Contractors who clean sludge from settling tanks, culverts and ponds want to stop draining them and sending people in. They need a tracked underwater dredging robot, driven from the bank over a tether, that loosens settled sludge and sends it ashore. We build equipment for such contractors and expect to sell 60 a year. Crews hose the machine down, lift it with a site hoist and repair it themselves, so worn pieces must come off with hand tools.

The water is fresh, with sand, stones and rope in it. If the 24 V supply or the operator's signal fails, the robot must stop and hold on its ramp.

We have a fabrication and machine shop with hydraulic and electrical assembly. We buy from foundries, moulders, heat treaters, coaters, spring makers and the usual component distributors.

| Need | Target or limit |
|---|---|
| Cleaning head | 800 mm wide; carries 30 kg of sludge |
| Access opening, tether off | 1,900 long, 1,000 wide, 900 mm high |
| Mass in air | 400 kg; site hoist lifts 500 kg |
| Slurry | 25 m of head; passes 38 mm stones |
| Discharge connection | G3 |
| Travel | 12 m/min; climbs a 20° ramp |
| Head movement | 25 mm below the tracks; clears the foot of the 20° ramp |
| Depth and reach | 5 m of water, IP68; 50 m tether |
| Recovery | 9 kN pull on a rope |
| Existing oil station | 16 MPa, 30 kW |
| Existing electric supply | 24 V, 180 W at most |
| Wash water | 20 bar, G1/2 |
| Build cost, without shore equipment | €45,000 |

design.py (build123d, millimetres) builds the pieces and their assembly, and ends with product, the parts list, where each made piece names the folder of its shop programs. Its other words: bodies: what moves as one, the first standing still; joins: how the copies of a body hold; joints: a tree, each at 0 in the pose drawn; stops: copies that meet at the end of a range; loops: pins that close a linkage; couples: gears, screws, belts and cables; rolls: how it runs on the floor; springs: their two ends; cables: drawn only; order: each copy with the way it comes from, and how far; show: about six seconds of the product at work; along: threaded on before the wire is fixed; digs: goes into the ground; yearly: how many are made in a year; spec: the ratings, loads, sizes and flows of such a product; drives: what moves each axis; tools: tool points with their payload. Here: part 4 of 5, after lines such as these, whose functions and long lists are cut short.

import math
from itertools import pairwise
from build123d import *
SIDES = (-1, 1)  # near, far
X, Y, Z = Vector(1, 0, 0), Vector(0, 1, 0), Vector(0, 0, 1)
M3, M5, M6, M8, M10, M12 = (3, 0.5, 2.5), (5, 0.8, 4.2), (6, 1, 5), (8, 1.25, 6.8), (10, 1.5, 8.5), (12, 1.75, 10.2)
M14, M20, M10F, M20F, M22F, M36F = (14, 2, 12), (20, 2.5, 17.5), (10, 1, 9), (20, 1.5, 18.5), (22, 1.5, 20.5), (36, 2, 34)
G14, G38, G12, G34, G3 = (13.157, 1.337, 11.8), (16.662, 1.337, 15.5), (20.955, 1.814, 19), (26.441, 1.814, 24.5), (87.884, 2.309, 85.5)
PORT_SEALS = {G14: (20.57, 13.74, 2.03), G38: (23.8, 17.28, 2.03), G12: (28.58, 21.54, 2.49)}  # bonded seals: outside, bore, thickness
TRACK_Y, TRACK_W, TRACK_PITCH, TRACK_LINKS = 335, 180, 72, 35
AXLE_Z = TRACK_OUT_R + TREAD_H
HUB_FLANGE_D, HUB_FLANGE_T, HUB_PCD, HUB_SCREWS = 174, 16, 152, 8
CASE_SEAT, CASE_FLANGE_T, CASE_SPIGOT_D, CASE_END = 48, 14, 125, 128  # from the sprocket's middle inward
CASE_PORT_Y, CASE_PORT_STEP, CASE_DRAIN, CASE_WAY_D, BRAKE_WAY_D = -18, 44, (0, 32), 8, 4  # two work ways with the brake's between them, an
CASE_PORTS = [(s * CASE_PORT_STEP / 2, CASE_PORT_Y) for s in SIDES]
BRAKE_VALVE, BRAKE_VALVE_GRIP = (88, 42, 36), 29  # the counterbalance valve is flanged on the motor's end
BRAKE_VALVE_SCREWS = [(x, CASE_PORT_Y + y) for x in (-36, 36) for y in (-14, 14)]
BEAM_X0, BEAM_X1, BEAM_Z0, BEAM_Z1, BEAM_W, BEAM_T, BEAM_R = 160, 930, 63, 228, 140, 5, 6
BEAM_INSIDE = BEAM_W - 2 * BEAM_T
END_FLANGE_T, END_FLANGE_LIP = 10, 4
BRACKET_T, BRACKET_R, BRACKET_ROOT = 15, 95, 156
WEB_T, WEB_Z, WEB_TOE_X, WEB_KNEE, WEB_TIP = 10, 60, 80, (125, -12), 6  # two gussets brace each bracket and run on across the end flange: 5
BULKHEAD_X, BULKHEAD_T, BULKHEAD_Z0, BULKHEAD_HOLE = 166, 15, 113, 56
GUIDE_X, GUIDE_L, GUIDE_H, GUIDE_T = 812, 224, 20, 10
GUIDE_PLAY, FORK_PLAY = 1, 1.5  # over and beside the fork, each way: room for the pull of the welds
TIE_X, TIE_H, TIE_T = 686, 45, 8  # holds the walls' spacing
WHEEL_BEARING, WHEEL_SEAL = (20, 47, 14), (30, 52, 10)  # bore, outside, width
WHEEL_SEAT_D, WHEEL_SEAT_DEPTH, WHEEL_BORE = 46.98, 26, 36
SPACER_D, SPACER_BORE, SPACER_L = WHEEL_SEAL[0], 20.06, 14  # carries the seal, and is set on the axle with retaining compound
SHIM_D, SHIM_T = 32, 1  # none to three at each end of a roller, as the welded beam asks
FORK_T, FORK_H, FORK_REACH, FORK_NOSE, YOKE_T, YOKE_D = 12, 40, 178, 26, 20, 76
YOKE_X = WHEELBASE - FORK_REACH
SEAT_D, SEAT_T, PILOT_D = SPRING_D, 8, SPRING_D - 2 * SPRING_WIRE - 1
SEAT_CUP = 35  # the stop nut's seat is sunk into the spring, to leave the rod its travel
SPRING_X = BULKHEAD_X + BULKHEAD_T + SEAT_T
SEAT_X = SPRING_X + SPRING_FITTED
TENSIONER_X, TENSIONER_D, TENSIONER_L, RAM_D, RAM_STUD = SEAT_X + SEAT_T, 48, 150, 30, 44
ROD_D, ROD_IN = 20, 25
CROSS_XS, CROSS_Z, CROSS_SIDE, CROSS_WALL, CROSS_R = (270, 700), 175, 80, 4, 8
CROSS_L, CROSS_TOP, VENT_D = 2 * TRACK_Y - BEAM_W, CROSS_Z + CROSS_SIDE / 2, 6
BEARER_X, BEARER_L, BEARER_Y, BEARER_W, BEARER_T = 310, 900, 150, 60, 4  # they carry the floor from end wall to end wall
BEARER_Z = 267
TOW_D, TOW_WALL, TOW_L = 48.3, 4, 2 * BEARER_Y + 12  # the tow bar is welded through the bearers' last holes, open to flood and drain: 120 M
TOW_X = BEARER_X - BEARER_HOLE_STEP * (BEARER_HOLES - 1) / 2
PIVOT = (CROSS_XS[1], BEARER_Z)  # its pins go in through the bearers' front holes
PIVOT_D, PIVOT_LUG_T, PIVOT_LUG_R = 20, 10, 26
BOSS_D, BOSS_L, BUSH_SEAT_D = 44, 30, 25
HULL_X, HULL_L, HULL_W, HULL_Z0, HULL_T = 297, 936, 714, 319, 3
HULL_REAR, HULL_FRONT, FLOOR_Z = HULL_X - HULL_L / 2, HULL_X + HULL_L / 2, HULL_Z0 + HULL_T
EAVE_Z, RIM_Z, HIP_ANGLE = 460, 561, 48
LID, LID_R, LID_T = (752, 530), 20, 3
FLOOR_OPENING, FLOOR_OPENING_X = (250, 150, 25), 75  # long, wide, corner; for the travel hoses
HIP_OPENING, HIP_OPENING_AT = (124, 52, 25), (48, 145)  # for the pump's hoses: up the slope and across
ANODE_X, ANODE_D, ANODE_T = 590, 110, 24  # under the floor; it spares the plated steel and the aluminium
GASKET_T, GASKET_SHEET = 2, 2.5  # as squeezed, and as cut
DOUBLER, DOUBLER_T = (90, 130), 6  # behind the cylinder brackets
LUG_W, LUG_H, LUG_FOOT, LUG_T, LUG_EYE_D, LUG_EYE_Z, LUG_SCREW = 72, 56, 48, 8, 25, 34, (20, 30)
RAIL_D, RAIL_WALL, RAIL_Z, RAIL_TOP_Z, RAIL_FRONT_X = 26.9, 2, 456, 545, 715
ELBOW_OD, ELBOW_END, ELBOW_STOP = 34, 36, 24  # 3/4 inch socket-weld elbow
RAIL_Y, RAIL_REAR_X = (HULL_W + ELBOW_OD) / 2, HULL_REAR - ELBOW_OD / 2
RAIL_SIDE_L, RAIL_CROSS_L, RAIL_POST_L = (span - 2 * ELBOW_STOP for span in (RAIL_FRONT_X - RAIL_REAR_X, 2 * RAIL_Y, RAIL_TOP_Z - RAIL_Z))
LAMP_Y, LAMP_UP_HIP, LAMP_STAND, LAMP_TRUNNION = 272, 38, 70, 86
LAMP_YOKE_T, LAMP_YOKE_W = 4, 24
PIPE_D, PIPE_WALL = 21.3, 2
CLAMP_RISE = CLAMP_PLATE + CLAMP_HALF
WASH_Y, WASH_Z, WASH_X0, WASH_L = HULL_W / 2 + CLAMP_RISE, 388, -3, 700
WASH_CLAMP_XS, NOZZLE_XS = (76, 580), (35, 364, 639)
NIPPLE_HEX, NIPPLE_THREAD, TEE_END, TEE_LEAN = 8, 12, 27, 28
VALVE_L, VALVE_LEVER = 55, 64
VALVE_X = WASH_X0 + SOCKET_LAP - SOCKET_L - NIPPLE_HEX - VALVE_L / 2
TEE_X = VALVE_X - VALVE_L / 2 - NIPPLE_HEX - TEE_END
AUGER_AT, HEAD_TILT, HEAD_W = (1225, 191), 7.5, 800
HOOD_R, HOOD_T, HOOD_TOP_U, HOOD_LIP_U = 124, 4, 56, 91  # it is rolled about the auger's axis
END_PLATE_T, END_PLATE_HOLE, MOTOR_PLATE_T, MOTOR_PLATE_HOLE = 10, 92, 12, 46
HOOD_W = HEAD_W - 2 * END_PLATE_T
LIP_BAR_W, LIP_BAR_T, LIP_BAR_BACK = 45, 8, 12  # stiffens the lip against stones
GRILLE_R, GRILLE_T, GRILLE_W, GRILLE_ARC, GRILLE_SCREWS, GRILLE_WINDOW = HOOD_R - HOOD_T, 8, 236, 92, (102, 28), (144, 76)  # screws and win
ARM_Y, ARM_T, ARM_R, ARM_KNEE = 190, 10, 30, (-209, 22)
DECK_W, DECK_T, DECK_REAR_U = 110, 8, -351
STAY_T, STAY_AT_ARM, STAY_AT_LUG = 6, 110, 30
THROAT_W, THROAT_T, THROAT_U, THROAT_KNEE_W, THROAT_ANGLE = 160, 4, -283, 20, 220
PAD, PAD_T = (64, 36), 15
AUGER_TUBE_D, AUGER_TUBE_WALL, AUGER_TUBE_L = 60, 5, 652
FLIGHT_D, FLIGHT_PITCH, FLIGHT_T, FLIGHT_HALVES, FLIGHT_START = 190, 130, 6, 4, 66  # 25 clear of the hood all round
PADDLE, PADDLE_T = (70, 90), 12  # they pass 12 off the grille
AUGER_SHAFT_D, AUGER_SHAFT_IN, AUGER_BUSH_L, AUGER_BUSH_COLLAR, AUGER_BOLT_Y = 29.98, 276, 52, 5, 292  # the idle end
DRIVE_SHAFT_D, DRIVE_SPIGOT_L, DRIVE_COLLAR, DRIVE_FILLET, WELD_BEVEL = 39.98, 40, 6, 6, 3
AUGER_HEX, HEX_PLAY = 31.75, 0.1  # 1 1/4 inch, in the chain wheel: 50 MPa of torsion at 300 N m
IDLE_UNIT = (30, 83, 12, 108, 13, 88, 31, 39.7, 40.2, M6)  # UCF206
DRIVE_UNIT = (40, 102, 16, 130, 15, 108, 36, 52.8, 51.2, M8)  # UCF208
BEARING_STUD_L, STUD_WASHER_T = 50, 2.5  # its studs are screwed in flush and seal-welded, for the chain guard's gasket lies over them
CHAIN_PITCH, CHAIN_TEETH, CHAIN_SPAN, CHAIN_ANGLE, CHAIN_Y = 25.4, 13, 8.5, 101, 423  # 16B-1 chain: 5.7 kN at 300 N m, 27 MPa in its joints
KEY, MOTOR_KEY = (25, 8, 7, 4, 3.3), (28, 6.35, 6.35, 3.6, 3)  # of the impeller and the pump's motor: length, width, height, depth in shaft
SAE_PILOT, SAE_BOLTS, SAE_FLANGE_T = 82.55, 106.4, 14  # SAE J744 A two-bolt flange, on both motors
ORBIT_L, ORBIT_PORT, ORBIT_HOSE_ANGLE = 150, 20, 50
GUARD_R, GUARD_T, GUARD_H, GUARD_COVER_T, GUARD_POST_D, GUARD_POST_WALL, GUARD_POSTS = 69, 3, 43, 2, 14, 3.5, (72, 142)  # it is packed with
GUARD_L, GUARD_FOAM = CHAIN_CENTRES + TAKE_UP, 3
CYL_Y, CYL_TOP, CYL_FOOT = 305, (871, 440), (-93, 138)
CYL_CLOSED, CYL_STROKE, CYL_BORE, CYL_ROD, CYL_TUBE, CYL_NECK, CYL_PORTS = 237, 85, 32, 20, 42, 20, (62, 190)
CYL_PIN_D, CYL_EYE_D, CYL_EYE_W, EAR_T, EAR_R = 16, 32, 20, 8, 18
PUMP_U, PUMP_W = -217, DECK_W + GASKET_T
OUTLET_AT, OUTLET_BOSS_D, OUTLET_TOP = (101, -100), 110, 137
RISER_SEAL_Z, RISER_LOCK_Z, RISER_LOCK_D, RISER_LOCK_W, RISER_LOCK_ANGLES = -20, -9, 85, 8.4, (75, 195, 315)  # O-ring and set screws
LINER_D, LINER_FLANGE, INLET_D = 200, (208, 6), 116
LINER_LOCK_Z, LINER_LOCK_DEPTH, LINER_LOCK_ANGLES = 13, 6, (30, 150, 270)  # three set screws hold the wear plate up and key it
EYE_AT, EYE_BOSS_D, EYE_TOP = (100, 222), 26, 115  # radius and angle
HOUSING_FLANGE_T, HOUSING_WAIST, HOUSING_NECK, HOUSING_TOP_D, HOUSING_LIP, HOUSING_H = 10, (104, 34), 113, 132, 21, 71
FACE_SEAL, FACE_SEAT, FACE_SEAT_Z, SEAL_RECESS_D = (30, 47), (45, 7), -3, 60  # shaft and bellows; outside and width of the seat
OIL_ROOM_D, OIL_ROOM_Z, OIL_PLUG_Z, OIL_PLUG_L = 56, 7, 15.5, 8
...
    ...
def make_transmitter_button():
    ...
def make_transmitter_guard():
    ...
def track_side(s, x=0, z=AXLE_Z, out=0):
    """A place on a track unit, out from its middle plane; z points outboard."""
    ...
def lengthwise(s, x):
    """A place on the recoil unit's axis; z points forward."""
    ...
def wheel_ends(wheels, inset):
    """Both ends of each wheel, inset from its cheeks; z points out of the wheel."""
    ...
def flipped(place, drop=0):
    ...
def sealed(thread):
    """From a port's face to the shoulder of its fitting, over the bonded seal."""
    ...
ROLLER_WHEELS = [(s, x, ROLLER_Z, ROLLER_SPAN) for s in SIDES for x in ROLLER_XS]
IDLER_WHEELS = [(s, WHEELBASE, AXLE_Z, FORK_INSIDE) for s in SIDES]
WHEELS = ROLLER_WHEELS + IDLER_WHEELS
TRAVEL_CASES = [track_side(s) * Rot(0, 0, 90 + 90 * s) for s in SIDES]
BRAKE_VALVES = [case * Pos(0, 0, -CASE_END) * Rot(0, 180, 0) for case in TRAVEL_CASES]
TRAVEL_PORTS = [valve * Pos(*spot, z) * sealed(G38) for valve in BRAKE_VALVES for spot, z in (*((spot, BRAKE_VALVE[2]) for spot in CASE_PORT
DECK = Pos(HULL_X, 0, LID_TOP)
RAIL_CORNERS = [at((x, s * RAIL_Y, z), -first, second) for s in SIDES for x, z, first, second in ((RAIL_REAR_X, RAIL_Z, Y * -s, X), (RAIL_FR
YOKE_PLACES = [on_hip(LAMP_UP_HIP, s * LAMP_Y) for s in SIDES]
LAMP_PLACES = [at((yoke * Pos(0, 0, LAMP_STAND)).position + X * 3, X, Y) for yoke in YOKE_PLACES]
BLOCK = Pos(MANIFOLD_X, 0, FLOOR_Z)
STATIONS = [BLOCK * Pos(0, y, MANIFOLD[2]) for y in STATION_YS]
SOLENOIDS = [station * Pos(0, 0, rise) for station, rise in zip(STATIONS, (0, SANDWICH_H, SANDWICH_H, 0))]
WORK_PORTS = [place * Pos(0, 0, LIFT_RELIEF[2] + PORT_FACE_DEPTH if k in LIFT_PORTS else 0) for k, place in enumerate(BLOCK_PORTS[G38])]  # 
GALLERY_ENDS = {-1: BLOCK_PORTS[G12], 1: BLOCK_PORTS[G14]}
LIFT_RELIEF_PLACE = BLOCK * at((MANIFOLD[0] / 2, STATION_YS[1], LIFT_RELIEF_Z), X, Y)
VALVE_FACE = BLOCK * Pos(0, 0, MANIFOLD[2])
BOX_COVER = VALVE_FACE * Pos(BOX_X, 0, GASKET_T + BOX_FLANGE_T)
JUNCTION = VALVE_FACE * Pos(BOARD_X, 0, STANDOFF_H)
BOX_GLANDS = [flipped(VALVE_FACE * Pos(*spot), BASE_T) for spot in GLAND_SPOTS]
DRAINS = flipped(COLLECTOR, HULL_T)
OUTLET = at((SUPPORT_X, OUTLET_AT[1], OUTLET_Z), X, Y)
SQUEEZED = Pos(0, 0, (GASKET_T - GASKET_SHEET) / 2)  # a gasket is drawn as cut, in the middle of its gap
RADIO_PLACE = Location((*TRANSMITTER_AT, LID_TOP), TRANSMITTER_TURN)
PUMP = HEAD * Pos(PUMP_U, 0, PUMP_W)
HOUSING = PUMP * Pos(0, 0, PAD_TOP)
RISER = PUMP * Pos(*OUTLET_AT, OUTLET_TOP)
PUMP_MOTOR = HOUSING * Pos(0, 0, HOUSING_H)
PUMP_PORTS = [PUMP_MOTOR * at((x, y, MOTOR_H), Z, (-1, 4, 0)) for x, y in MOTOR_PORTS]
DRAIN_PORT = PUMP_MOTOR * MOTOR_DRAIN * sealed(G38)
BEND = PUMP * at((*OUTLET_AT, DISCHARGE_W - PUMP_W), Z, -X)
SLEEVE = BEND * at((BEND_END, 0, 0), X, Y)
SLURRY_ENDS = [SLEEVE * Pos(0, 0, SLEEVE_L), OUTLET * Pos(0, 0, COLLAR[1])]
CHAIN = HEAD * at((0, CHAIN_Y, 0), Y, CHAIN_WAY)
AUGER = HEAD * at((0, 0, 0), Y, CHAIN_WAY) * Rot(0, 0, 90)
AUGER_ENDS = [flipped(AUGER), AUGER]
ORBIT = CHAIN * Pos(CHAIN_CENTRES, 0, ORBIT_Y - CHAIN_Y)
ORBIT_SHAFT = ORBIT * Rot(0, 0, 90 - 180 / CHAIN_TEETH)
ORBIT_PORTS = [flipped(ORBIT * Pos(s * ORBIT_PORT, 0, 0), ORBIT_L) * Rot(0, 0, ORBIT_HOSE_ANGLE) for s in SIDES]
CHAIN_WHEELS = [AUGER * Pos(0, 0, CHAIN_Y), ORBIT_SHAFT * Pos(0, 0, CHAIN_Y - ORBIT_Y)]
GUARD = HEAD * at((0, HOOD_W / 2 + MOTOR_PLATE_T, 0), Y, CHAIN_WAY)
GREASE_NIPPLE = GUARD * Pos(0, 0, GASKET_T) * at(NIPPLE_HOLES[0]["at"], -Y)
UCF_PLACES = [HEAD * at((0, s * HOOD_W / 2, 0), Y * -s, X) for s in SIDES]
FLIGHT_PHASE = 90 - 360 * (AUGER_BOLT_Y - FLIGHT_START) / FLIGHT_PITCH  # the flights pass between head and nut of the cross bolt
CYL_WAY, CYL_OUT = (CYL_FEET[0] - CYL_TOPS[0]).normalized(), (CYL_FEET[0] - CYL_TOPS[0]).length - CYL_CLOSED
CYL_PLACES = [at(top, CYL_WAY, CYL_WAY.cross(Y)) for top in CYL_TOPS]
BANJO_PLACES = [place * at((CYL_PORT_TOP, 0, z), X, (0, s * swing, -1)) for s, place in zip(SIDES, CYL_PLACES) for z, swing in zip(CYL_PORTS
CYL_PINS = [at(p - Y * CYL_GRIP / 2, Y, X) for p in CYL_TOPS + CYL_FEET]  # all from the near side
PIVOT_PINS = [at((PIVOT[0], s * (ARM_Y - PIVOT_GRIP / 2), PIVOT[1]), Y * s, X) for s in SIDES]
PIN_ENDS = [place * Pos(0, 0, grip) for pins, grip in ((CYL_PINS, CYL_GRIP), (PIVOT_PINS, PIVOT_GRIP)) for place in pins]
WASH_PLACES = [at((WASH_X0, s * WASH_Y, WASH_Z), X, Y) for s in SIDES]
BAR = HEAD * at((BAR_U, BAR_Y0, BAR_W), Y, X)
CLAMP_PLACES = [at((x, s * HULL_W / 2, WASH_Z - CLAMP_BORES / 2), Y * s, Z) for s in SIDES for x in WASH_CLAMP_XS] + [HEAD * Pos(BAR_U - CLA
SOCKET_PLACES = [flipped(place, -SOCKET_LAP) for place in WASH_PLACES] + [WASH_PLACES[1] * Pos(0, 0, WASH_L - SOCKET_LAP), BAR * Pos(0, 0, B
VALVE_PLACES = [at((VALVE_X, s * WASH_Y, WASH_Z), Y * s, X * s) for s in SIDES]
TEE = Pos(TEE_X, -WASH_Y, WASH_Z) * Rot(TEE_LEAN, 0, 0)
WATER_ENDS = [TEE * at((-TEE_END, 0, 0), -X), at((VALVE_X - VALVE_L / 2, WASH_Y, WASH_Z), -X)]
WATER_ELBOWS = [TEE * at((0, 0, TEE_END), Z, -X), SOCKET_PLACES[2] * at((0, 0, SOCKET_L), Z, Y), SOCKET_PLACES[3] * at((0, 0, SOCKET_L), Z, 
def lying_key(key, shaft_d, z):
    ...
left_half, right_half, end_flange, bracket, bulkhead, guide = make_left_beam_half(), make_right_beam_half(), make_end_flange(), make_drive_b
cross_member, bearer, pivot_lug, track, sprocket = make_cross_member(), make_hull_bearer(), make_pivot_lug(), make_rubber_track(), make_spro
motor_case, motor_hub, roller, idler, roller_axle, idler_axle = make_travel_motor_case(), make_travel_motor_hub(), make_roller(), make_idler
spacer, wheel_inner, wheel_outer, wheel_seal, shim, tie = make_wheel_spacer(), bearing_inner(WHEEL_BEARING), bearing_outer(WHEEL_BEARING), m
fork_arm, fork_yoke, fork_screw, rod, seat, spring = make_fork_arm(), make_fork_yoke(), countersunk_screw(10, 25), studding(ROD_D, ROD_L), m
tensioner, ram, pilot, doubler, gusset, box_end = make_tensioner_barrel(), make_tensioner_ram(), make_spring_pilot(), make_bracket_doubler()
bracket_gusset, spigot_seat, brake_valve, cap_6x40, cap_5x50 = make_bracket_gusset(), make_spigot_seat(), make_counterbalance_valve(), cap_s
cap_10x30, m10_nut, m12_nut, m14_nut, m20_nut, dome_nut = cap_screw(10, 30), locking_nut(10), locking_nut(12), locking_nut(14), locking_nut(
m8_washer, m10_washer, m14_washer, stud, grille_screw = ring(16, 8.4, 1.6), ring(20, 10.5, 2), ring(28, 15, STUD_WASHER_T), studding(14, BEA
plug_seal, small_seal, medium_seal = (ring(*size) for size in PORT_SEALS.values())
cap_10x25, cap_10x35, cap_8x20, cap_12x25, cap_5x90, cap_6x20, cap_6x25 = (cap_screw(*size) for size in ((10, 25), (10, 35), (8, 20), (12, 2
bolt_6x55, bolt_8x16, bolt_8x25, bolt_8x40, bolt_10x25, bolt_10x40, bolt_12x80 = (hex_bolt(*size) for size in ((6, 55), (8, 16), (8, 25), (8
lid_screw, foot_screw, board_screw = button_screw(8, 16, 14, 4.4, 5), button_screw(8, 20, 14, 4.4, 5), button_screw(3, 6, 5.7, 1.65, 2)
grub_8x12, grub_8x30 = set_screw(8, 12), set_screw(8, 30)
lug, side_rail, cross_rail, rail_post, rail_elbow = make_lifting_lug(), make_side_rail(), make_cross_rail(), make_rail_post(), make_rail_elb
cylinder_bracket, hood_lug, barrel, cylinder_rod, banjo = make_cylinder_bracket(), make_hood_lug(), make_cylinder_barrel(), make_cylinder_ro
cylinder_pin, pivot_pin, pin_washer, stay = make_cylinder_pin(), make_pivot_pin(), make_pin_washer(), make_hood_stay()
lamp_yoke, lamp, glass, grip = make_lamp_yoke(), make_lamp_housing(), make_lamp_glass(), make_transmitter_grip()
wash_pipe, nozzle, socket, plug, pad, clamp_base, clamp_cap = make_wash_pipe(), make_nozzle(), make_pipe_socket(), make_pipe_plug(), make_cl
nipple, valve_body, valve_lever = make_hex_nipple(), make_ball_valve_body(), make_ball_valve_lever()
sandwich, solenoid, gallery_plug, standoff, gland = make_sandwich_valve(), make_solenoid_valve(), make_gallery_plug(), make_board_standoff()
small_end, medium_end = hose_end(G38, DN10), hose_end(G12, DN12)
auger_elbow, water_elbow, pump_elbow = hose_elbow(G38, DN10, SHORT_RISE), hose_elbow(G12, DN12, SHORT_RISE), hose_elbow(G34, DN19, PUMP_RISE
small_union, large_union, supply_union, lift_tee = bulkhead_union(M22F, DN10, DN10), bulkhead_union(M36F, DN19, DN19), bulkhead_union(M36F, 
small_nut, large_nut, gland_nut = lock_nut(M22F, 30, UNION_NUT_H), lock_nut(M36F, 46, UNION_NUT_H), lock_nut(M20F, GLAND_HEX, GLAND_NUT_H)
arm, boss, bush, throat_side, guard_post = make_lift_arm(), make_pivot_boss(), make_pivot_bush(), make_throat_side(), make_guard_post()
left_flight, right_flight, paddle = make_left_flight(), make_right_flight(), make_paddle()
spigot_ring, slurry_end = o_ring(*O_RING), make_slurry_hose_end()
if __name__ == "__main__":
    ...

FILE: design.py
    assembly = Compound(children=[
        *[Pos(0, s * TRACK_Y, 0) * left_half for s in SIDES],  # Left beam half
        *[Pos(0, s * TRACK_Y, 0) * right_half for s in SIDES],  # Right beam half
        *[at((BEAM_X0 - END_FLANGE_T, s * TRACK_Y, (BEAM_Z0 + BEAM_Z1) / 2), X, Y) * end_flange for s in SIDES],  # End flange
        *[flank(s * (TRACK_Y - CASE_SEAT - BRACKET_T / 2), BRACKET_T, 0, AXLE_Z) * bracket for s in SIDES],  # Drive bracket
        *[at((0, s * TRACK_Y, AXLE_Z + level * WEB_Z - s * WEB_T / 2), Z * s, X) * bracket_gusset for s in SIDES for level in SIDES],  # Bracket gusset
        *[at((BULKHEAD_X, s * TRACK_Y, 0), X, Y) * bulkhead for s in SIDES],  # Beam bulkhead
        *[at((TIE_X, s * TRACK_Y, BEAM_Z0), X, Y) * tie for s in SIDES],  # Beam tie
        *[flank(s * TRACK_Y + wall * (BEAM_INSIDE - GUIDE_T) / 2, GUIDE_T, GUIDE_X, AXLE_Z + level * ((FORK_H + GUIDE_H) / 2 + GUIDE_PLAY)) * guide for s in SIDES for wall in SIDES for level in SIDES],  # Fork guide
        *[at((x, CROSS_L / 2, CROSS_Z), -Y, X) * cross_member for x in CROSS_XS],  # Cross member
        *[Location((BEARER_X, s * BEARER_Y, CROSS_TOP), 90 - s * 90) * bearer for s in SIDES],  # Hull bearer
        at((TOW_X, TOW_L / 2, BEARER_Z), -Y, X) * make_tow_bar(),  # Tow bar-1
        *[flank(s * ARM_Y + e * (PIVOT_GRIP - PIVOT_LUG_T) / 2, PIVOT_LUG_T, *PIVOT) * pivot_lug for s in SIDES for e in SIDES],  # Pivot lug
        *[Pos(0, s * TRACK_Y, AXLE_Z) * track for s in SIDES],  # Rubber track
        *[place * motor_case for place in TRAVEL_CASES],  # Travel motor case
        *[track_side(s) * motor_hub for s in SIDES],  # Travel motor hub
        *[flipped(track_side(s) * Pos(*spot), CASE_SEAT + BRACKET_T) * cap_10x30 for s in SIDES for spot in HUB_SPOTS],  # Travel motor screw
        *[place * brake_valve for place in BRAKE_VALVES],  # Counterbalance valve
        *[place * Pos(*spot, BRAKE_VALVE_GRIP) * cap_6x40 for place in BRAKE_VALVES for spot in BRAKE_VALVE_SCREWS],  # Counterbalance screw
        *[track_side(s, out=HUB_SEAT) * sprocket for s in SIDES],  # Sprocket
        *[track_side(s, out=-HUB_SEAT) * Pos(*spot) * cap_10x35 for s in SIDES for spot in HUB_SPOTS],  # Sprocket screw
        *[track_side(s, x, z) * roller for s, x, z, _ in ROLLER_WHEELS],  # Roller
        *[track_side(s, x, z) * roller_axle for s, x, z, _ in ROLLER_WHEELS],  # Roller axle
        *[track_side(s, x, z) * idler for s, x, z, _ in IDLER_WHEELS],  # Idler
        *[track_side(s, x, z) * idler_axle for s, x, z, _ in IDLER_WHEELS],  # Idler axle
        *[place * wheel_inner for place in wheel_ends(WHEELS, SPACER_L + WHEEL_BEARING[2])],  # Wheel bearing inner ring
        *[place * wheel_outer for place in wheel_ends(WHEELS, SPACER_L + WHEEL_BEARING[2])],  # Wheel bearing outer ring
        *[place * spacer for place in wheel_ends(WHEELS, SPACER_L)],  # Wheel spacer
        *[place * wheel_seal for place in wheel_ends(WHEELS, SPACER_L + WHEEL_BEARING[2] + WHEEL_SEAL[2] - WHEEL_SEAT_DEPTH)],  # Wheel seal
        *[place * shim for place in wheel_ends(ROLLER_WHEELS, 0)],  # Roller shim
        *[place * bolt_10x25 for place in wheel_ends(ROLLER_WHEELS, -SHIM_T - BEAM_T)],  # Roller bolt
        *[place * fork_arm for place in wheel_ends(IDLER_WHEELS, 0)],  # Fork arm
        *[place * fork_screw for place in wheel_ends(IDLER_WHEELS, -FORK_T)],  # Fork screw
        *[lengthwise(s, YOKE_X) * fork_yoke for s in SIDES],  # Fork yoke
        *[lengthwise(s, TENSIONER_X) * Rot(0, 0, 90 - s * (90 - GREASE_TILT)) * tensioner for s in SIDES],  # Tensioner barrel
        *[lengthwise(s, YOKE_X) * ram for s in SIDES],  # Tensioner ram
        *[lengthwise(s, YOKE_X + YOKE_T) * m20_nut for s in SIDES],  # Yoke nut
        *[lengthwise(s, TENSIONER_X + ROD_IN) * rod for s in SIDES],  # Tension rod
        *[flipped(lengthwise(s, SPRING_X - SEAT_T + SEAT_CUP)) * m20_nut for s in SIDES],  # Stop nut
        *[lengthwise(s, SPRING_X - SEAT_T) * spigot_seat for s in SIDES],  # Spigot seat
        *[lengthwise(s, SEAT_X) * seat for s in SIDES],  # Spring seat
        *[lengthwise(s, SEAT_X - SEAT_T) * pilot for s in SIDES],  # Spring pilot
        *[lengthwise(s, SPRING_X) * spring for s in SIDES],  # Recoil spring

        make_hull_pan(),  # Hull pan-1
        make_near_hull_side(),  # Near hull side-1
        make_far_hull_side(),  # Far hull side-1
        Pos(HULL_X, 0, RIM_Z) * make_deck_rim(),  # Deck rim-1
        *[flipped(Pos(HULL_X + x, y, RIM_Z)) * dome_nut for x, y in LID_HOLES],  # Dome nut
        *[at((HULL_FRONT - HULL_T, s * (HULL_W / 2 - HULL_T - DOUBLER[0] / 2), FLOOR_Z + HULL_T + DOUBLER[1] / 2), -X, Y) * doubler for s in SIDES],  # Bracket doubler
        OPENINGS[0][0] * edge_trim(FLOOR_OPENING),  # Floor trim-1
        OPENINGS[1][0] * edge_trim(HIP_OPENING),  # Slope trim-1
        flipped(Pos(ANODE_X, 0, HULL_Z0)) * make_anode(),  # Anode-1
        flipped(Pos(ANODE_X, 0, HULL_Z0), ANODE_T) * bolt_10x40,  # Anode bolt-1
        Pos(ANODE_X, 0, FLOOR_Z) * m10_nut,  # Anode nut-1
        DECK * Pos(0, 0, -LID_T) * make_lid(),  # Lid-1
        *[DECK * Pos(*spot) * lid_screw for spot in LID_SCREWS if spot not in TOE_SCREWS],  # Lid screw
        *[DECK * Pos(*spot, SUPPORT_TOE_T) * foot_screw for spot in TOE_SCREWS],  # Foot screw
        *[DECK * place * lug for place in LUG_PLACES],  # Lifting lug
        *[DECK * Pos(*spot, LUG_T) * bolt_8x25 for spot in LUG_SCREWS],  # Lug bolt
        OUTLET * Pos(0, 0, -SUPPORT_T) * make_hose_support(),  # Hose support-1
        DECK * make_support_foot(),  # Support foot-1
        *[flank(OUTLET_AT[1] + s * (SUPPORT_W + GUSSET_T) / 2, GUSSET_T) * gusset for s in SIDES],  # Support gusset
        *[place * rail_elbow for place in RAIL_CORNERS],  # Rail elbow
        *[at((RAIL_REAR_X + ELBOW_STOP, s * RAIL_Y, RAIL_Z), X, Y) * side_rail for s in SIDES],  # Side rail
        *[at((x, RAIL_CROSS_L / 2, z), -Y, X) * cross_rail for x, z in ((RAIL_REAR_X, RAIL_Z), (RAIL_FRONT_X, RAIL_TOP_Z))],  # Cross rail
        *[Pos(RAIL_FRONT_X, s * RAIL_Y, RAIL_Z + ELBOW_STOP) * rail_post for s in SIDES],  # Rail post
        *[flank(s * CYL_Y + e * (CYL_GRIP - EAR_T) / 2, EAR_T, *CYL_TOP) * cylinder_bracket for s in SIDES for e in SIDES],  # Cylinder bracket
        *[place * lamp_yoke for place in YOKE_PLACES],  # Lamp yoke
        *[place * lamp for place in LAMP_PLACES],  # Lamp housing
        *[place * glass for place in LAMP_PLACES],  # Lamp glass
        *[place * at((e * (LAMP_TRUNNION / 2 + LAMP_YOKE_T), 0, LAMP_STAND), X * e) * bolt_8x16 for place in YOKE_PLACES for e in SIDES],  # Lamp bolt

        BLOCK * make_manifold(),  # Manifold-1
        *[flipped(BLOCK * Pos(*spot), HULL_T) * m8_washer for spot in MANIFOLD_FEET],  # Manifold washer
        *[flipped(BLOCK * Pos(*spot), HULL_T + 1.6) * bolt_8x16 for spot in MANIFOLD_FEET],  # Manifold bolt
        *[place * gallery_plug for place in GALLERY_ENDS[1]],  # Gallery plug
        STATIONS[1] * sandwich,  # Pilot check valve-1
        STATIONS[2] * sandwich,  # Cross relief valve-1
        LIFT_RELIEF_PLACE * make_lift_relief_valve(),  # Lift relief valve-1
        *[LIFT_RELIEF_PLACE * Pos(*spot, LIFT_RELIEF_GRIP) * cap_6x40 for spot in LIFT_RELIEF_SCREWS],  # Lift relief screw
        *[SOLENOIDS[k] * solenoid for k in (0, 3)],  # Track valve
        SOLENOIDS[1] * solenoid,  # Lift valve-1
        SOLENOIDS[2] * solenoid,  # Auger valve-1
        *[SOLENOIDS[k] * Pos(*spot, VALVE_H) * cap_5x90 for k in (1, 2) for spot in NG6_SCREWS],  # Valve screw
        *[SOLENOIDS[k] * Pos(*spot, VALVE_H) * cap_5x50 for k in (0, 3) for spot in NG6_SCREWS],  # Track valve screw
        *[place * sealed(G14).inverse() * plug_seal for place in GALLERY_ENDS[1]],  # Plug seal
        *[place * sealed(G38).inverse() * small_seal for place in WORK_PORTS + TRAVEL_PORTS + [DRAIN_PORT]],  # Small port seal
        *[place * sealed(G12).inverse() * medium_seal for place in GALLERY_ENDS[-1]],  # Medium port seal
        *[place * small_end for place in WORK_PORTS + TRAVEL_PORTS + [DRAIN_PORT]],  # Small hose end
        *[place * medium_end for place in GALLERY_ENDS[-1] + WATER_ENDS],  # Medium hose end
        *[place * small_union for place in AUGER_UNIONS],  # Small union
        *[place * lift_tee for place in LIFT_TEES],  # Lift tee
        CONNECTOR * make_tether_connector(),  # Tether connector-1
        *[flipped(place, HULL_T) * small_nut for place in AUGER_UNIONS + LIFT_TEES + [CONNECTOR]],  # Small union nut
        *[place * large_union for place in PUMP_UNIONS],  # Large union
        *[place * supply_union for place in SUPPLY_UNIONS],  # Supply union
        DRAINS * make_drain_collector(),  # Drain collector-1
        *[flipped(place, HULL_T) * large_nut for place in PUMP_UNIONS + SUPPLY_UNIONS + [DRAINS]],  # Large union nut
        VALVE_FACE * Pos(0, 0, -PLINTH_H) * SQUEEZED * make_base_gasket(),  # Base gasket-1
        VALVE_FACE * Pos(0, 0, -BASE_T) * make_box_base(),  # Box base-1
        *[VALVE_FACE * Pos(*spot) * cap_6x25 for spot in BASE_SCREWS],  # Base screw
        *[JUNCTION * Pos(*spot, -STANDOFF_H) * standoff for spot in BOARD_HOLES],  # Board standoff
        JUNCTION * make_junction_board(),  # Junction board-1
        *[JUNCTION * Pos(*spot, BOARD_T) * board_screw for spot in BOARD_HOLES],  # Board screw
        VALVE_FACE * Pos(*PROBE_SPOT) * make_leak_probe(),  # Leak probe-1
        flipped(VALVE_FACE * Pos(*RELIEF_SPOT), BASE_T) * make_box_vent(),  # Box vent-1
        VALVE_FACE * SQUEEZED * make_box_gasket(),  # Box gasket-1
        VALVE_FACE * Pos(0, 0, GASKET_T) * make_box_flange(),  # Box flange-1
        BOX_COVER * make_box_cover(),  # Box cover-1
        *[BOX_COVER * at((e * BOX[0] / 2, 0, 0), X * e, Y * e) * box_end for e in SIDES],  # Box end
        *[VALVE_FACE * Pos(*spot, GASKET_T + BOX_FLANGE_T) * cap_6x20 for spot in BOX_SCREWS],  # Box screw
        *[place * gland for place in BOX_GLANDS + LAMP_GLANDS],  # Cable gland
        *[flipped(place, HULL_T) * gland_nut for place in LAMP_GLANDS],  # Gland nut

        *[place * wash_pipe for place in WASH_PLACES],  # Wash pipe
        *[at((x, s * WASH_Y, WASH_Z - PIPE_D / 2), -Z) * nozzle for s in SIDES for x in NOZZLE_XS],  # Nozzle
        BAR * make_spray_bar(),  # Spray bar-1
        *[place * socket for place in SOCKET_PLACES],  # Pipe socket
        *[place * plug for place in (WASH_PLACES[0] * Pos(0, 0, WASH_L), flipped(BAR))],  # Pipe plug
        *[place * clamp_base for place in CLAMP_PLACES],  # Clamp base
        *[place * clamp_cap for place in CLAMP_PLACES],  # Clamp cap
        *[place * Pos(0, 0, CLAMP_TOP) * bolt_8x40 for place in CLAMP_PLACES],  # Clamp bolt
        *[at((x, s * WASH_Y, WASH_Z), X) * nipple for s, x in ((-1, VALVE_X + VALVE_L / 2), (1, VALVE_X + VALVE_L / 2), (-1, TEE_X + TEE_END))],  # Hex nipple
        *[place * valve_body for place in VALVE_PLACES],  # Ball valve body
        *[place * Rot(0, 0, -90) * valve_lever for place in VALVE_PLACES],  # Ball valve lever
        TEE * make_water_tee(),  # Water tee-1
        *[place * water_elbow for place in WATER_ELBOWS[:2]],  # Water elbow
        WATER_ELBOWS[2] * water_elbow,  # Spray bar elbow-1

        HEAD * make_hood(),  # Hood-1
        HEAD * flank(END_PLATE_T / 2 - HEAD_W / 2, END_PLATE_T) * make_end_plate(),  # End plate-1
        HEAD * flank((HOOD_W + MOTOR_PLATE_T) / 2, MOTOR_PLATE_T) * make_motor_plate(),  # Motor plate-1
        HEAD * Pos(HOOD_LIP_U - LIP_BAR_BACK, 0, HOOD_T - HOOD_R) * make_lip_bar(),  # Lip bar-1
        *[HEAD * flank(s * ARM_Y, ARM_T) * arm for s in SIDES],  # Lift arm
        *[flank(s * ARM_Y, BOSS_L, *PIVOT) * boss for s in SIDES],  # Pivot boss
        *[flank(s * ARM_Y, BOSS_L, *PIVOT) * bush for s in SIDES],  # Pivot bush
        *[place * pivot_pin for place in PIVOT_PINS],  # Pivot pin
        HEAD * Pos(PUMP_U, 0, DECK_W - DECK_T) * make_pump_deck(),  # Pump deck-1
        HEAD * make_throat_floor(),  # Throat floor-1
        *[HEAD * flank(s * (THROAT_W + THROAT_T) / 2, THROAT_T) * throat_side for s in SIDES],  # Throat side
        *[HEAD * flank(s * CYL_Y + e * (CYL_GRIP - EAR_T) / 2, EAR_T, *CYL_FOOT) * hood_lug for s in SIDES for e in SIDES],  # Hood lug

        *[HEAD * at((DECK_FRONT_U, s * (ARM_Y + ARM_T / 2), DECK_W - DECK_T + STAY_T * (s < 0)), Z * s, X) * stay for s in SIDES],  # Hood stay
        *[place * Pos(-3, 0, -PAD_T) * pad for place in CLAMP_PLACES[4:]],  # Clamp pad
        *[HEAD * seat * Pos(0, 0, GRILLE_T + HOOD_T) * dome_nut for seat in GRILLE_SEATS],  # Grille nut
        HEAD * make_grille(),  # Grille-1
        *[flipped(HEAD * seat) * grille_screw for seat in GRILLE_SEATS],  # Grille screw
        *[place * barrel for place in CYL_PLACES],  # Cylinder barrel
        *[place * Pos(0, 0, CYL_OUT) * cylinder_rod for place in CYL_PLACES],  # Cylinder rod
        *[place * banjo for place in BANJO_PLACES],  # Banjo
        *[place * cylinder_pin for place in CYL_PINS],  # Cylinder pin
        *[place * pin_washer for place in PIN_ENDS],  # Pin washer
        *[place * Pos(0, 0, PIN_WASHER[1]) * bolt_8x16 for place in PIN_ENDS],  # Pin bolt

        AUGER * Pos(0, 0, -AUGER_TUBE_L / 2) * make_auger_tube(),  # Auger tube-1
        AUGER_ENDS[0] * Pos(0, 0, AUGER_TUBE_L / 2) * make_idle_bush(),  # Idle bush-1
        *[AUGER_ENDS[0] * Location((0, 0, FLIGHT_START + k * FLIGHT_PITCH / 2), -FLIGHT_PHASE + k * 180) * left_flight for k in range(FLIGHT_HALVES)],  # Left flight
        *[AUGER_ENDS[1] * Location((0, 0, FLIGHT_START + k * FLIGHT_PITCH / 2), FLIGHT_PHASE + k * 180) * right_flight for k in range(FLIGHT_HALVES)],  # Right flight
        *[AUGER * Rot(0, 0, FLIGHT_PHASE + k * 180) * flank(0, PADDLE_T, AUGER_TUBE_D / 2) * paddle for k in range(2)],  # Paddle
        AUGER_ENDS[0] * Pos(0, 0, AUGER_SHAFT_IN) * make_idle_shaft(),  # Idle shaft-1
        AUGER_ENDS[1] * Pos(0, 0, AUGER_TUBE_L / 2) * make_drive_shaft(),  # Drive shaft-1
        AUGER_ENDS[0] * at((AUGER_TUBE_D / 2, 0, AUGER_BOLT_Y), X) * bolt_12x80,  # Auger bolt-1
        AUGER_ENDS[0] * at((-AUGER_TUBE_D / 2, 0, AUGER_BOLT_Y), -X) * m12_nut,  # Auger nut-1
        UCF_PLACES[0] * unit_housing(IDLE_UNIT),  # Flange bearing housing-1
        UCF_PLACES[0] * unit_ring(IDLE_UNIT),  # Flange bearing ring-1
        UCF_PLACES[0] * grub_place(IDLE_UNIT) * Pos(0, 0, 5 - (IDLE_UNIT[7] - AUGER_SHAFT_D) / 2) * set_screw(6, 5),  # Bearing set screw-1
        *[UCF_PLACES[0] * Pos(*spot, IDLE_UNIT[4]) * m10_washer for spot in UCF_SPOTS],  # Bearing washer
        *[flipped(UCF_PLACES[0] * Pos(*spot), END_PLATE_T) * bolt_10x40 for spot in UCF_SPOTS],  # End plate bolt
        *[UCF_PLACES[0] * Pos(*spot, IDLE_UNIT[4] + 2) * m10_nut for spot in UCF_SPOTS],  # End plate nut
        UCF_PLACES[1] * unit_housing(DRIVE_UNIT),  # Drive bearing housing-1
        UCF_PLACES[1] * unit_ring(DRIVE_UNIT),  # Drive bearing ring-1
        UCF_PLACES[1] * grub_place(DRIVE_UNIT) * Pos(0, 0, 8 - (DRIVE_UNIT[7] - DRIVE_SHAFT_D) / 2) * set_screw(8, 8),  # Drive bearing set screw-1
        *[flipped(UCF_PLACES[1] * Pos(*spot), MOTOR_PLATE_T) * stud for spot in STUD_SPOTS],  # Bearing stud
        *[UCF_PLACES[1] * Pos(*spot, DRIVE_UNIT[4]) * m14_washer for spot in STUD_SPOTS],  # Stud washer
        *[UCF_PLACES[1] * Pos(*spot, DRIVE_UNIT[4] + STUD_WASHER_T) * m14_nut for spot in STUD_SPOTS],  # Stud nut
        ORBIT * make_motor_slide(),  # Motor slide-1
        *[flipped(ORBIT * Pos(*spot)) * m10_washer for spot in SLIDE_SPOTS],  # Slide washer
        *[flipped(ORBIT * Pos(*spot), 2) * bolt_10x25 for spot in SLIDE_SPOTS],  # Slide bolt
        ORBIT * make_auger_motor_case(),  # Auger motor case-1
        ORBIT_SHAFT * make_auger_motor_shaft(),  # Auger motor shaft-1
        *[flipped(ORBIT * Pos(*spot), SAE_FLANGE_T) * cap_12x25 for spot in SAE_SPOTS],  # Auger motor screw
        *[place * auger_elbow for place in ORBIT_PORTS],  # Auger hose elbow
        CHAIN_WHEELS[0] * chain_wheel(hex_section(AUGER_HEX + HEX_PLAY)),  # Auger chain wheel-1
        CHAIN_WHEELS[1] * chain_wheel(spline_section(HEX_PLAY)),  # Motor chain wheel-1
        *[place * CHAIN_SCREW * Pos(0, 0, seat + 12) * grub_8x12 for place, seat in zip(CHAIN_WHEELS, CHAIN_SEATS)],  # Chain wheel set screw
        CHAIN * make_roller_chain(),  # Roller chain-1
        GUARD * Pos(0, 0, (GASKET_T - GUARD_FOAM) / 2) * make_guard_gasket(),  # Guard gasket-1
        GUARD * Pos(0, 0, GASKET_T) * make_guard_band(),  # Guard band-1
        GUARD * Pos(0, 0, GASKET_T + GUARD_H) * make_guard_cover(),  # Guard cover-1
        *[GUARD * Pos(reach, 0, 0) * guard_post for reach in GUARD_POSTS],  # Guard post
        *[GUARD * Pos(reach, 0, GASKET_T + GUARD_H + GUARD_COVER_T) * bolt_6x55 for reach in GUARD_POSTS],  # Guard bolt
        GREASE_NIPPLE * make_grease_nipple(),  # Grease nipple-1

        PUMP * make_pump_casing(),  # Pump casing-1
        PUMP * make_wear_plate(),  # Wear plate-1
        *[PUMP * place * Pos(0, 0, LINER_D / 2 - LINER_LOCK_DEPTH + 30) * grub_8x30 for place in LINER_LOCKS],  # Wear plate set screw
        PUMP * Pos(0, 0, -GASKET_T) * SQUEEZED * make_pump_gasket(),  # Pump gasket-1
        *[flipped(PUMP * Pos(*spot), GASKET_T + DECK_T) * bolt_10x25 for spot in FOOT_SPOTS],  # Pump bolt
        HOUSING * make_bearing_housing(),  # Bearing housing-1
        *[place * spigot_ring for place in (HOUSING * Pos(0, 0, O_RING_Z), RISER * Pos(0, 0, RISER_SEAL_Z))],  # Spigot O-ring
        PUMP_MOTOR * Pos(0, 0, -0.4 * MOTOR_O_RING[1]) * o_ring(*MOTOR_O_RING),  # Motor O-ring-1
        *[HOUSING * Pos(*spot, HOUSING_FLANGE_T) * cap_8x20 for spot in HOUSING_SPOTS],  # Housing screw
        PUMP * Location((*EYE_SPOT, EYE_TOP), 20) * make_eye_bolt(),  # Eye bolt-1
        HOUSING * Pos(0, 0, FACE_SEAT_Z) * make_face_seal_seat(),  # Face seal seat-1
        HOUSING * Pos(0, 0, SHAFT_SHOULDER) * make_face_seal_head(),  # Face seal head-1
        HOUSING * OIL_PORT * make_oil_plug(),  # Oil plug-1
        flipped(HOUSING, -SEAL_Z - SEAL[2]) * make_shaft_seal(),  # Shaft seal-1
        HOUSING * Pos(0, 0, PUMP_BEARING_Z) * bearing_inner(PUMP_BEARING),  # Pump bearing inner ring-1
        HOUSING * Pos(0, 0, PUMP_BEARING_Z) * bearing_outer(PUMP_BEARING),  # Pump bearing outer ring-1
        HOUSING * Pos(0, 0, SHAFT_CLIP_Z - SHAFT_CLIP[1] / 2) * make_shaft_circlip(),  # Shaft circlip-1
        HOUSING * Pos(0, 0, CIRCLIP_Z + 0.05) * make_bore_circlip(),  # Bore circlip-1
        HOUSING * make_pump_shaft(),  # Pump shaft-1
        HOUSING * lying_key(KEY, SHAFT_NOSE_D, SHAFT_KEY_Z) * parallel_key(KEY),  # Impeller key-1
        PUMP * Pos(0, 0, IMPELLER_Z) * make_impeller(),  # Impeller-1
        flipped(HOUSING, IMPELLER_HUB_L - SHAFT_SHOULDER) * make_impeller_washer(),  # Impeller washer-1
        flipped(HOUSING, IMPELLER_HUB_L - SHAFT_SHOULDER + NOSE_WASHER[1]) * bolt_10x25,  # Impeller bolt-1
        PUMP_MOTOR * make_pump_motor_case(),  # Pump motor case-1
        flipped(PUMP_MOTOR) * make_pump_motor_shaft(),  # Pump motor shaft-1
        flipped(PUMP_MOTOR) * lying_key(MOTOR_KEY, MOTOR_SHAFT[0], MOTOR_KEY_Z) * parallel_key(MOTOR_KEY),  # Pump motor key-1
        *[PUMP_MOTOR * Pos(*spot, MOTOR_FLANGE_T) * cap_10x25 for spot in SAE_SPOTS],  # Pump motor screw
        *[place * pump_elbow for place in PUMP_PORTS],  # Pump hose elbow
        RISER * make_riser(),  # Riser-1
        *[PUMP * place * Pos(0, 0, RISER_LOCK_D / 2 + 12) * grub_8x12 for place in RISER_LOCKS],  # Riser set screw
        BEND * make_discharge_elbow(),  # Discharge elbow-1
        SLEEVE * make_hose_sleeve(),  # Hose sleeve-1
        *[place * slurry_end for place in SLURRY_ENDS],  # Slurry hose end
        OUTLET * make_outlet_nipple(),  # Outlet nipple-1
        flipped(OUTLET, SUPPORT_T) * Rot(0, 0, -22.5) * make_cam_coupling(),  # Cam coupling-1

        RADIO_PLACE * make_transmitter_base(),  # Transmitter base-1
        RADIO_PLACE * make_transmitter_case(),  # Transmitter case-1
        RADIO_PLACE * make_transmitter_guard(),  # Transmitter guard-1
        RADIO_PLACE * at((RADIO[0] / 2, -RADIO_BUTTON[0], RADIO_BUTTON[1]), X) * make_transmitter_button(),  # Transmitter button-1
        *[RADIO_PLACE * Rot(0, 0, 90 - s * 90) * Pos(101, s * 50, RADIO_PANEL + 2) * grip for s in SIDES],  # Transmitter grip
    ])


# ---- The product

STAINLESS, RED, BLACK, RUBBER = "stainless steel", "#d8232a paint", "#1f1f21 paint", "black rubber"
HANDS = {-1: "near", 1: "far"}


def xyz(v):
    return [round(c, 3) + 0 for c in Vector(v)]


def made(material, finish, *names):
    return {name: {"folder": name.lower().replace(" ", "_"), "material": material, "finish": finish} for name in names}


def standard(name, finish=STAINLESS):
    return {"bought": name, "finish": finish}


def bought(name, material, finish, grams, *threads):
    return {"bought": name, "material": material, "finish": finish, "grams": grams, **({"threads": list(threads)} if threads else {})}


def female(thread, place, depth):
    """A tapped hole whose mouth is at place; z points out of it."""
    return {"male": False, "d": thread[0], "pitch": thread[1], "from": xyz(place.position), "to": xyz((place * Pos(0, 0, -depth)).position)}


def male(thread, length, place=Pos()):
    return {**female(thread, place, length), "male": True}


def copies(name, *numbers):
    return [f"{name}-{n}" for n in numbers]


def run(name, last, first=1):
    return copies(name, *range(first, last + 1))


def one(*names):
    return [f"{name}-1" for name in names]


def share(name, k, each):
    """The k-th set of so many copies."""
    return run(name, k * each, (k - 1) * each + 1)


TENSIONER = "track tensioner, grease cylinder 30 x 60 with relief valve, M20 ends"
PROPORTIONAL = "hydraulic 4/3 proportional valve ISO 4401-03, {} L/min, A and B to tank at centre, 12 V 1.5 A coils"
TRAVEL_DRIVE = "planetary hub motor, hydraulic, 12 cm3 x 37:1, 16 MPa, case drain, valve flange, spring brake with a port of its own that opens at 1.5 MPa"
CYLINDER, FLANGE_UNIT = f"hydraulic cylinder 32/20 x {CYL_STROKE}, double acting, 16 MPa", "flange bearing unit UCF{}, stainless, triple lip"
AUGER_MOTOR = "orbital hydraulic motor 160 cm3, SAE A, long 6B splined shaft, high-pressure shaft seal, 16 MPa"
SLURRY_MOTOR = "hydraulic gear motor 32 cm3, SAE A, 22.22 shaft, 16 MPa, case drain, overrun check valve"
WHEEL_UNIT, PUMP_UNIT = "ball bearing 6204-2RS, 20 x 47 x 14", "double-row angular contact ball bearing 3207-2RS, 35 x 72 x 27"
FACE_SEAL_UNIT = "mechanical bellows seal for a 30 shaft, silicon carbide on silicon carbide, nbr and stainless"
BALL_VALVE, TWIN_CLAMP = "ball valve G1/2, PN40", "twin pipe clamp DIN 3015-3, 21.3, with weld plate and solid stainless shells"
LAMP, TRANSMITTER = "underwater LED lamp 24 V 18 W, IP68", "radio transmitter with three joysticks and stop button"

PIECES = {
    **made("stainless steel 304", STAINLESS,
           "Left beam half", "Right beam half", "End flange", "Drive bracket", "Bracket gusset", "Beam bulkhead", "Beam tie", "Fork guide", "Cross member", "Hull bearer", "Tow bar", "Pivot lug", "Roller axle", "Idler axle", "Wheel spacer", "Roller shim",
           "Fork arm", "Fork yoke", "Spigot seat", "Spring seat", "Spring pilot", "Hull pan", "Near hull side", "Far hull side", "Deck rim", "Lid", "Lifting lug", "Hose support", "Support foot", "Support gusset", "Bracket doubler",
           "Side rail", "Cross rail", "Rail post", "Cylinder bracket", "Lamp yoke", "Wash pipe", "Spray bar", "Nozzle", "Pipe socket", "Pipe plug", "Clamp pad", "Hood", "Lip bar", "End plate", "Motor plate", "Motor slide",
           "Lift arm", "Pivot boss", "Pivot pin", "Cylinder pin", "Pin washer", "Hood lug", "Hood stay", "Pump deck", "Throat floor", "Throat side", "Guard band", "Guard cover", "Guard post",
           "Auger tube", "Idle bush", "Drive shaft", "Idle shaft", "Left flight", "Right flight", "Paddle", "Impeller washer", "Riser", "Hose sleeve", "Outlet nipple"),
    **made("wear steel 450 HB", BLACK, "Sprocket", "Grille"),
    **made("alloy steel 42CrMo4", "blackened steel", "Roller", "Wear plate"),
    **made("ductile iron", BLACK, "Idler"),
    **made("cast iron", RED, "Pump casing", "Bearing housing"),
    **made("stainless steel 420", STAINLESS, "Pump shaft", "Impeller"),
    **made("spring steel", BLACK, "Recoil spring"),
    **made("phosphor bronze", "bronze", "Pivot bush"),
    **made("aluminium 6061-T6", "aluminium", "Manifold", "Box base"),
    **made("aluminium 5052-H32", "aluminium", "Box flange", "Box cover", "Box end"),
    **made("rubber NBR", RUBBER, "Pump gasket", "Base gasket", "Box gasket"),
    **made("foam", RUBBER, "Guard gasket"),
    **made("FR4", "green plastic", "Junction board"),

    "Rubber track": bought("rubber track 180 x 72 x 35, steel cord", "rubber NR", "#3a3a38 rubber", 24000),
    "Travel motor case": bought(TRAVEL_DRIVE, "cast iron", BLACK, 10000, *[female(M10, flipped(Pos(*spot), CASE_SEAT), CASE_FLANGE_T) for spot in HUB_SPOTS],
                                *[female(thread, flipped(Pos(*spot), CASE_END), STUD_L + 3) for thread, spots in ((G38, [CASE_DRAIN]), (M6, BRAKE_VALVE_SCREWS)) for spot in spots]),
    "Travel motor hub": bought(TRAVEL_DRIVE, "cast iron", "#c8402f paint", 7000, *[female(M10, Pos(*spot, HUB_SEAT), HUB_FLANGE_T) for spot in HUB_SPOTS]),
    "Tensioner barrel": bought(TENSIONER, "steel", BLACK, 1950, female(M20, flipped(Pos()), ROD_IN + 3)),
    "Tensioner ram": bought(TENSIONER, "steel", "chrome", 830, male(M20, RAM_STUD, flipped(Pos()))),
    "Wheel bearing inner ring": bought(WHEEL_UNIT, "bearing steel 100Cr6", "steel", 36),
    "Wheel bearing outer ring": bought(WHEEL_UNIT, "bearing steel 100Cr6", "steel", 70),
    "Wheel seal": bought("cassette seal {} x {} x {}, for mud, nbr with stainless sleeve".format(*WHEEL_SEAL), "rubber NBR", RUBBER, 45),
    "Pump bearing inner ring": bought(PUMP_UNIT, "bearing steel 100Cr6", "steel", 150),
    "Pump bearing outer ring": bought(PUMP_UNIT, "bearing steel 100Cr6", "steel", 290),
    "Cylinder barrel": bought(CYLINDER, "steel", "#3b3f44 paint", 1400, *[female(G14, at((CYL_PORT_TOP, 0, z), X), STUD_L + 1) for z in CYL_PORTS]),
    "Cylinder rod": bought(CYLINDER, "steel", "chrome", 750),
    **{f"{name} bearing housing": bought(FLANGE_UNIT.format(size), "stainless steel 304", STAINLESS, grams) for name, size, grams in (("Flange", 206, 960), ("Drive", 208, 1600))},
    **{f"{name} bearing ring": bought(FLANGE_UNIT.format(size), "stainless steel 420", "steel", grams, female(unit[-1], grub_place(unit), (unit[7] - unit[0]) / 2))
       for name, size, unit, grams in (("Flange", 206, IDLE_UNIT, 140), ("Drive", 208, DRIVE_UNIT, 340))},
    "Auger motor case": bought(AUGER_MOTOR, "cast iron", "#8d9094 paint", 5200, *[female(G38, flipped(Pos(s * ORBIT_PORT, 0), ORBIT_L), STUD_L + 3) for s in SIDES]),
    "Auger motor shaft": bought(AUGER_MOTOR, "steel", "steel", 1800),
    "Pump motor case": bought(SLURRY_MOTOR, "cast iron", "#a9acaf paint", 5500, *[female(G34, Pos(*spot, MOTOR_H), STUD_L + 3) for spot in MOTOR_PORTS],
                              female(G38, MOTOR_DRAIN, STUD_L + 3)),
    "Pump motor shaft": bought(SLURRY_MOTOR, "steel", "steel", 1000),
    **{f"{name} chain wheel": bought(f"chain wheel 16B-1, {CHAIN_TEETH} teeth, {bore} bore and M8 hole", "steel C45", "zinc steel", 1400, female(M8, CHAIN_SCREW * Pos(0, 0, CHAIN_HUB_D / 2), CHAIN_HUB_D / 2 - seat))
       for name, bore, seat in zip(("Auger", "Motor"), ("1 1/4 inch hexagon", "6B splined"), CHAIN_SEATS)},
    "Roller chain": bought(f"roller chain 16B-1, {CHAIN_LINKS} pitches with connecting link, zinc flake coated", "steel", "zinc steel", 2060),
    "Grease nipple": bought("grease nipple DIN 71412 A, M6, stainless", "stainless steel 304", STAINLESS, 3.1, male(M6, NIPPLE_STUD)),
    **{f"{name} key": bought(f"parallel key {kind} {wide} x {high} x {long}, steel C45", "steel C45", "steel", round(0.0073 * wide * high * long))
       for name, kind, (long, wide, high, *_) in (("Impeller", "DIN6885 A", KEY), ("Pump motor", "SAE J744", MOTOR_KEY))},
    "Face seal seat": bought(FACE_SEAL_UNIT, "ceramic", "black plastic", 20),
    "Face seal head": bought(FACE_SEAL_UNIT, "stainless steel 316", STAINLESS, 65),
    "Oil plug": bought("pipe plug DIN906 M10 x 1, stainless, hexagon socket 5", "stainless steel 304", STAINLESS, 4, male(M10F, OIL_PLUG_L)),
    "Shaft seal": bought("rotary shaft seal {} x {} x {}, nbr".format(*SEAL), "rubber NBR", RUBBER, 25),
    "Shaft circlip": bought("shaft circlip DIN 471 35 x 1.5, groove 33 x 1.6", "spring steel", "blackened steel", 4),
    "Spigot O-ring": {**standard("ORING 85x3", RUBBER), "material": "rubber NBR"},
    "Motor O-ring": {**standard("ORING 82x2", RUBBER), "material": "rubber NBR"},
    **{f"{name} trim": bought(f"edge trim for 3 mm sheet, rubber, {2 * (long + wide) - (8 - math.tau) * r:.0f} long", "rubber EPDM", RUBBER, round(0.11 * (long + wide)))
       for name, (long, wide, r) in (("Floor", FLOOR_OPENING), ("Slope", HIP_OPENING))},
    "Anode": bought(f"sacrificial anode for fresh water, magnesium disc {ANODE_D} x {ANODE_T} with steel insert", "magnesium", "aluminium", 400),
    "Bore circlip": bought("bore circlip DIN 472 72 x 2.5, groove 75 x 2.65", "spring steel", "blackened steel", 20),
    "Eye bolt": bought("eye bolt DIN580 M8, 140 kg, stainless A2", "stainless steel 304", STAINLESS, 47, male(M8, 13)),

    **{f"{name} valve": bought(PROPORTIONAL.format(flow), "cast iron", "#2d4f8e paint", 1950) for name, flow in (("Track", 10), ("Lift", 4), ("Auger", 36))},
    "Counterbalance valve": bought("hydraulic double counterbalance valve for a motor's flange, with O-rings and brake release shuttle, G3/8, zinc-nickel plated", "steel", "zinc steel", 1050,
                                   *[female(G38, Pos(*spot, BRAKE_VALVE[2]), STUD_L + 3) for spot in CASE_PORTS]),
    "Pilot check valve": bought("hydraulic double pilot check sandwich valve ISO 4401-03", "steel", "zinc steel", 1000),
    "Cross relief valve": bought("hydraulic cross-line relief sandwich valve ISO 4401-03, 14 MPa", "steel", "zinc steel", 1200),
    "Lift relief valve": bought("hydraulic double cross-line relief valve for flange mounting, with O-rings, G3/8, 5 MPa, zinc-nickel plated", "steel", "zinc steel", 1050,
                                *[female(G38, Pos(*spot, LIFT_RELIEF[2]), STUD_L + 3) for spot in LIFT_RELIEF_PORTS]),
    **{f"{name} seal": bought("bonded seal {}, {} x {} x {}, stainless ring with nbr lip, 400 bar".format(size, *PORT_SEALS[thread]), "stainless steel 316", STAINLESS, grams)
       for name, size, thread, grams in (("Plug", "G1/4", G14, 2.4), ("Small port", "G3/8", G38, 2.8), ("Medium port", "G1/2", G12, 4.5))},
    "Gallery plug": bought("screw plug DIN908 G1/4, steel, hexagon socket 6", "steel", "zinc steel", 15, male(G14, STUD_L)),
    "Small hose end": bought("hose end DN10 with G3/8 adapter, zinc-nickel plated", "steel", "zinc steel", 120, male(G38, STUD_L)),
    "Medium hose end": bought("hose end DN12 with G1/2 adapter, zinc-nickel plated", "steel", "zinc steel", 170, male(G12, STUD_L)),
    "Water elbow": bought("hose end DN12, 90 degrees, with G1/2 adapter, brass", "brass CW617N", "brass", 200, male(G12, STUD_L)),
    "Spray bar elbow": bought("hose end DN12, 90 degrees, with G1/2 adapter, stainless", "stainless steel 304", STAINLESS, 200, male(G12, STUD_L)),
    "Auger hose elbow": bought("hose end DN10, 90 degrees, with G3/8 adapter and captive ISO 1179-2 seal, zinc-nickel plated", "steel", "zinc steel", 140, male(G38, STUD_L)),
    "Pump hose elbow": bought("hose end DN19, 90 degrees, with G3/4 adapter and captive ISO 1179-2 seal, zinc-nickel plated", "steel", "zinc steel", 380, male(G34, STUD_L)),
    "Small union": bought("bulkhead union M22 with DN10 hose ends, zinc-nickel plated", "steel", "zinc steel", 240, male(M22F, UNION_THREAD)),
    "Large union": bought("bulkhead union M36 with DN19 hose ends, zinc-nickel plated", "steel", "zinc steel", 520, male(M36F, UNION_THREAD)),
    "Supply union": bought("bulkhead union M36 with DN19 and DN12 hose ends, zinc-nickel plated", "steel", "zinc steel", 480, male(M36F, UNION_THREAD)),
    "Lift tee": bought("bulkhead tee M22 with one DN10 and two DN6 hose ends, zinc-nickel plated", "steel", "zinc steel", 310, male(M22F, UNION_THREAD)),
    "Drain collector": bought("bulkhead distributor M36 with one DN19 and three DN10 hose ends, zinc-nickel plated", "steel", "zinc steel", 950, male(M36F, UNION_THREAD)),
    "Small union nut": bought("bulkhead nut M22 x 1.5, zinc-nickel plated", "steel", "zinc steel", 24, female(M22F, Pos(0, 0, UNION_NUT_H), UNION_NUT_H)),
    "Large union nut": bought("bulkhead nut M36 x 2, zinc-nickel plated", "steel", "zinc steel", 50, female(M36F, Pos(0, 0, UNION_NUT_H), UNION_NUT_H)),
    "Banjo": bought("banjo hose end DN6 with G1/4 bolt and captive seals", "steel", "brass", 140, male(G14, STUD_L - 1)),
    "Tether connector": bought("underwater bulkhead connector M22, 16 poles, 24 V 10 A, with plug and potted tail", "stainless steel 316", "black plastic", 260, male(M22F, UNION_THREAD)),
    "Cable gland": bought("cable gland M20 x 1.5 with O-ring, IP68, for 7 to 13 mm", "brass C360", "nickel", 38, male(M20F, GLAND_THREAD)),
    "Gland nut": bought("gland nut M20 x 1.5", "brass C360", "nickel", 6, female(M20F, Pos(0, 0, GLAND_NUT_H), GLAND_NUT_H)),
    "Box vent": bought("pressure relief plug M20 x 1.5 for underwater housings, opens at 0.3 bar, with test port, stainless", "stainless steel 316", STAINLESS, 70, male(M20F, GLAND_THREAD)),
    "Leak probe": bought("leak probe for water and oil, two-wire, 24 V, with M3 stud", "stainless steel 316", "black plastic", 8, male(M3, 4)),
    "Board standoff": bought("hexagon standoff M3 x 8, male and female", "brass C360", "brass", 1.6, male(M3, 4), female(M3, Pos(0, 0, STANDOFF_H), 6)),
    "Lamp housing": bought(LAMP, "stainless steel 316", STAINLESS, 1400, *[female(M8, at((s * LAMP_TRUNNION / 2, 0, -3), X * s), 14) for s in SIDES]),
    "Lamp glass": bought(LAMP, "glass", "clear", 80),

    "Rail elbow": bought("socket-weld elbow 3/4 inch, 90 degrees", "stainless steel 304", STAINLESS, 170),
    "Discharge elbow": bought("threaded elbow G3, 90 degrees", "stainless steel 304", STAINLESS, 1750, *[female(G3, at(way * BEND_END, way), G3_L + 1) for way in (-Z, X)]),
    "Slurry hose end": bought("union end G3 of a rubber slurry hose DN80 with stainless braid", "stainless steel 304", STAINLESS, 1000, female(G3, flipped(Pos()), G3_L + 2)),
    "Cam coupling": bought("cam coupling 3 inch, type A adapter G3 with type C coupler", "stainless steel 304", STAINLESS, 2300, female(G3, flipped(Pos()), G3_L + 2)),
    "Clamp base": bought(TWIN_CLAMP, "stainless steel 304", STAINLESS, 280, female(M8, Pos(0, 0, CLAMP_RISE - 0.4), CLAMP_RISE - 1.4)),
    "Clamp cap": bought(TWIN_CLAMP, "stainless steel 304", STAINLESS, 240),
    "Hex nipple": bought("hexagon nipple G1/2", "brass CW617N", "brass", 60, male(G12, NIPPLE_THREAD), male(G12, NIPPLE_THREAD, flipped(Pos(0, 0, NIPPLE_HEX)))),
    "Water tee": bought("threaded tee G1/2", "brass CW617N", "brass", 130, *[female(G12, at(way * TEE_END, way), 13) for way in TEE_WAYS]),
    "Ball valve body": bought(BALL_VALVE, "brass CW617N", "brass", 170, *[female(G12, at(X * s * VALVE_L / 2, X * s), 13) for s in SIDES]),
    "Ball valve lever": bought(BALL_VALVE, "stainless steel 304", "#2f66b5 plastic", 50),
    "Transmitter base": bought(TRANSMITTER, "PA6-GF30", "black plastic", 700),

    "Transmitter case": bought(TRANSMITTER, "PA6-GF30", "#4b6244 plastic", 800),
    "Transmitter guard": bought(TRANSMITTER, "PA6-GF30", "black plastic", 450),
    "Transmitter grip": bought(TRANSMITTER, "PA6-GF30", "#c9453c plastic", 20),
    "Transmitter button": bought(TRANSMITTER, "PA6-GF30", "#d8232a plastic", 15),
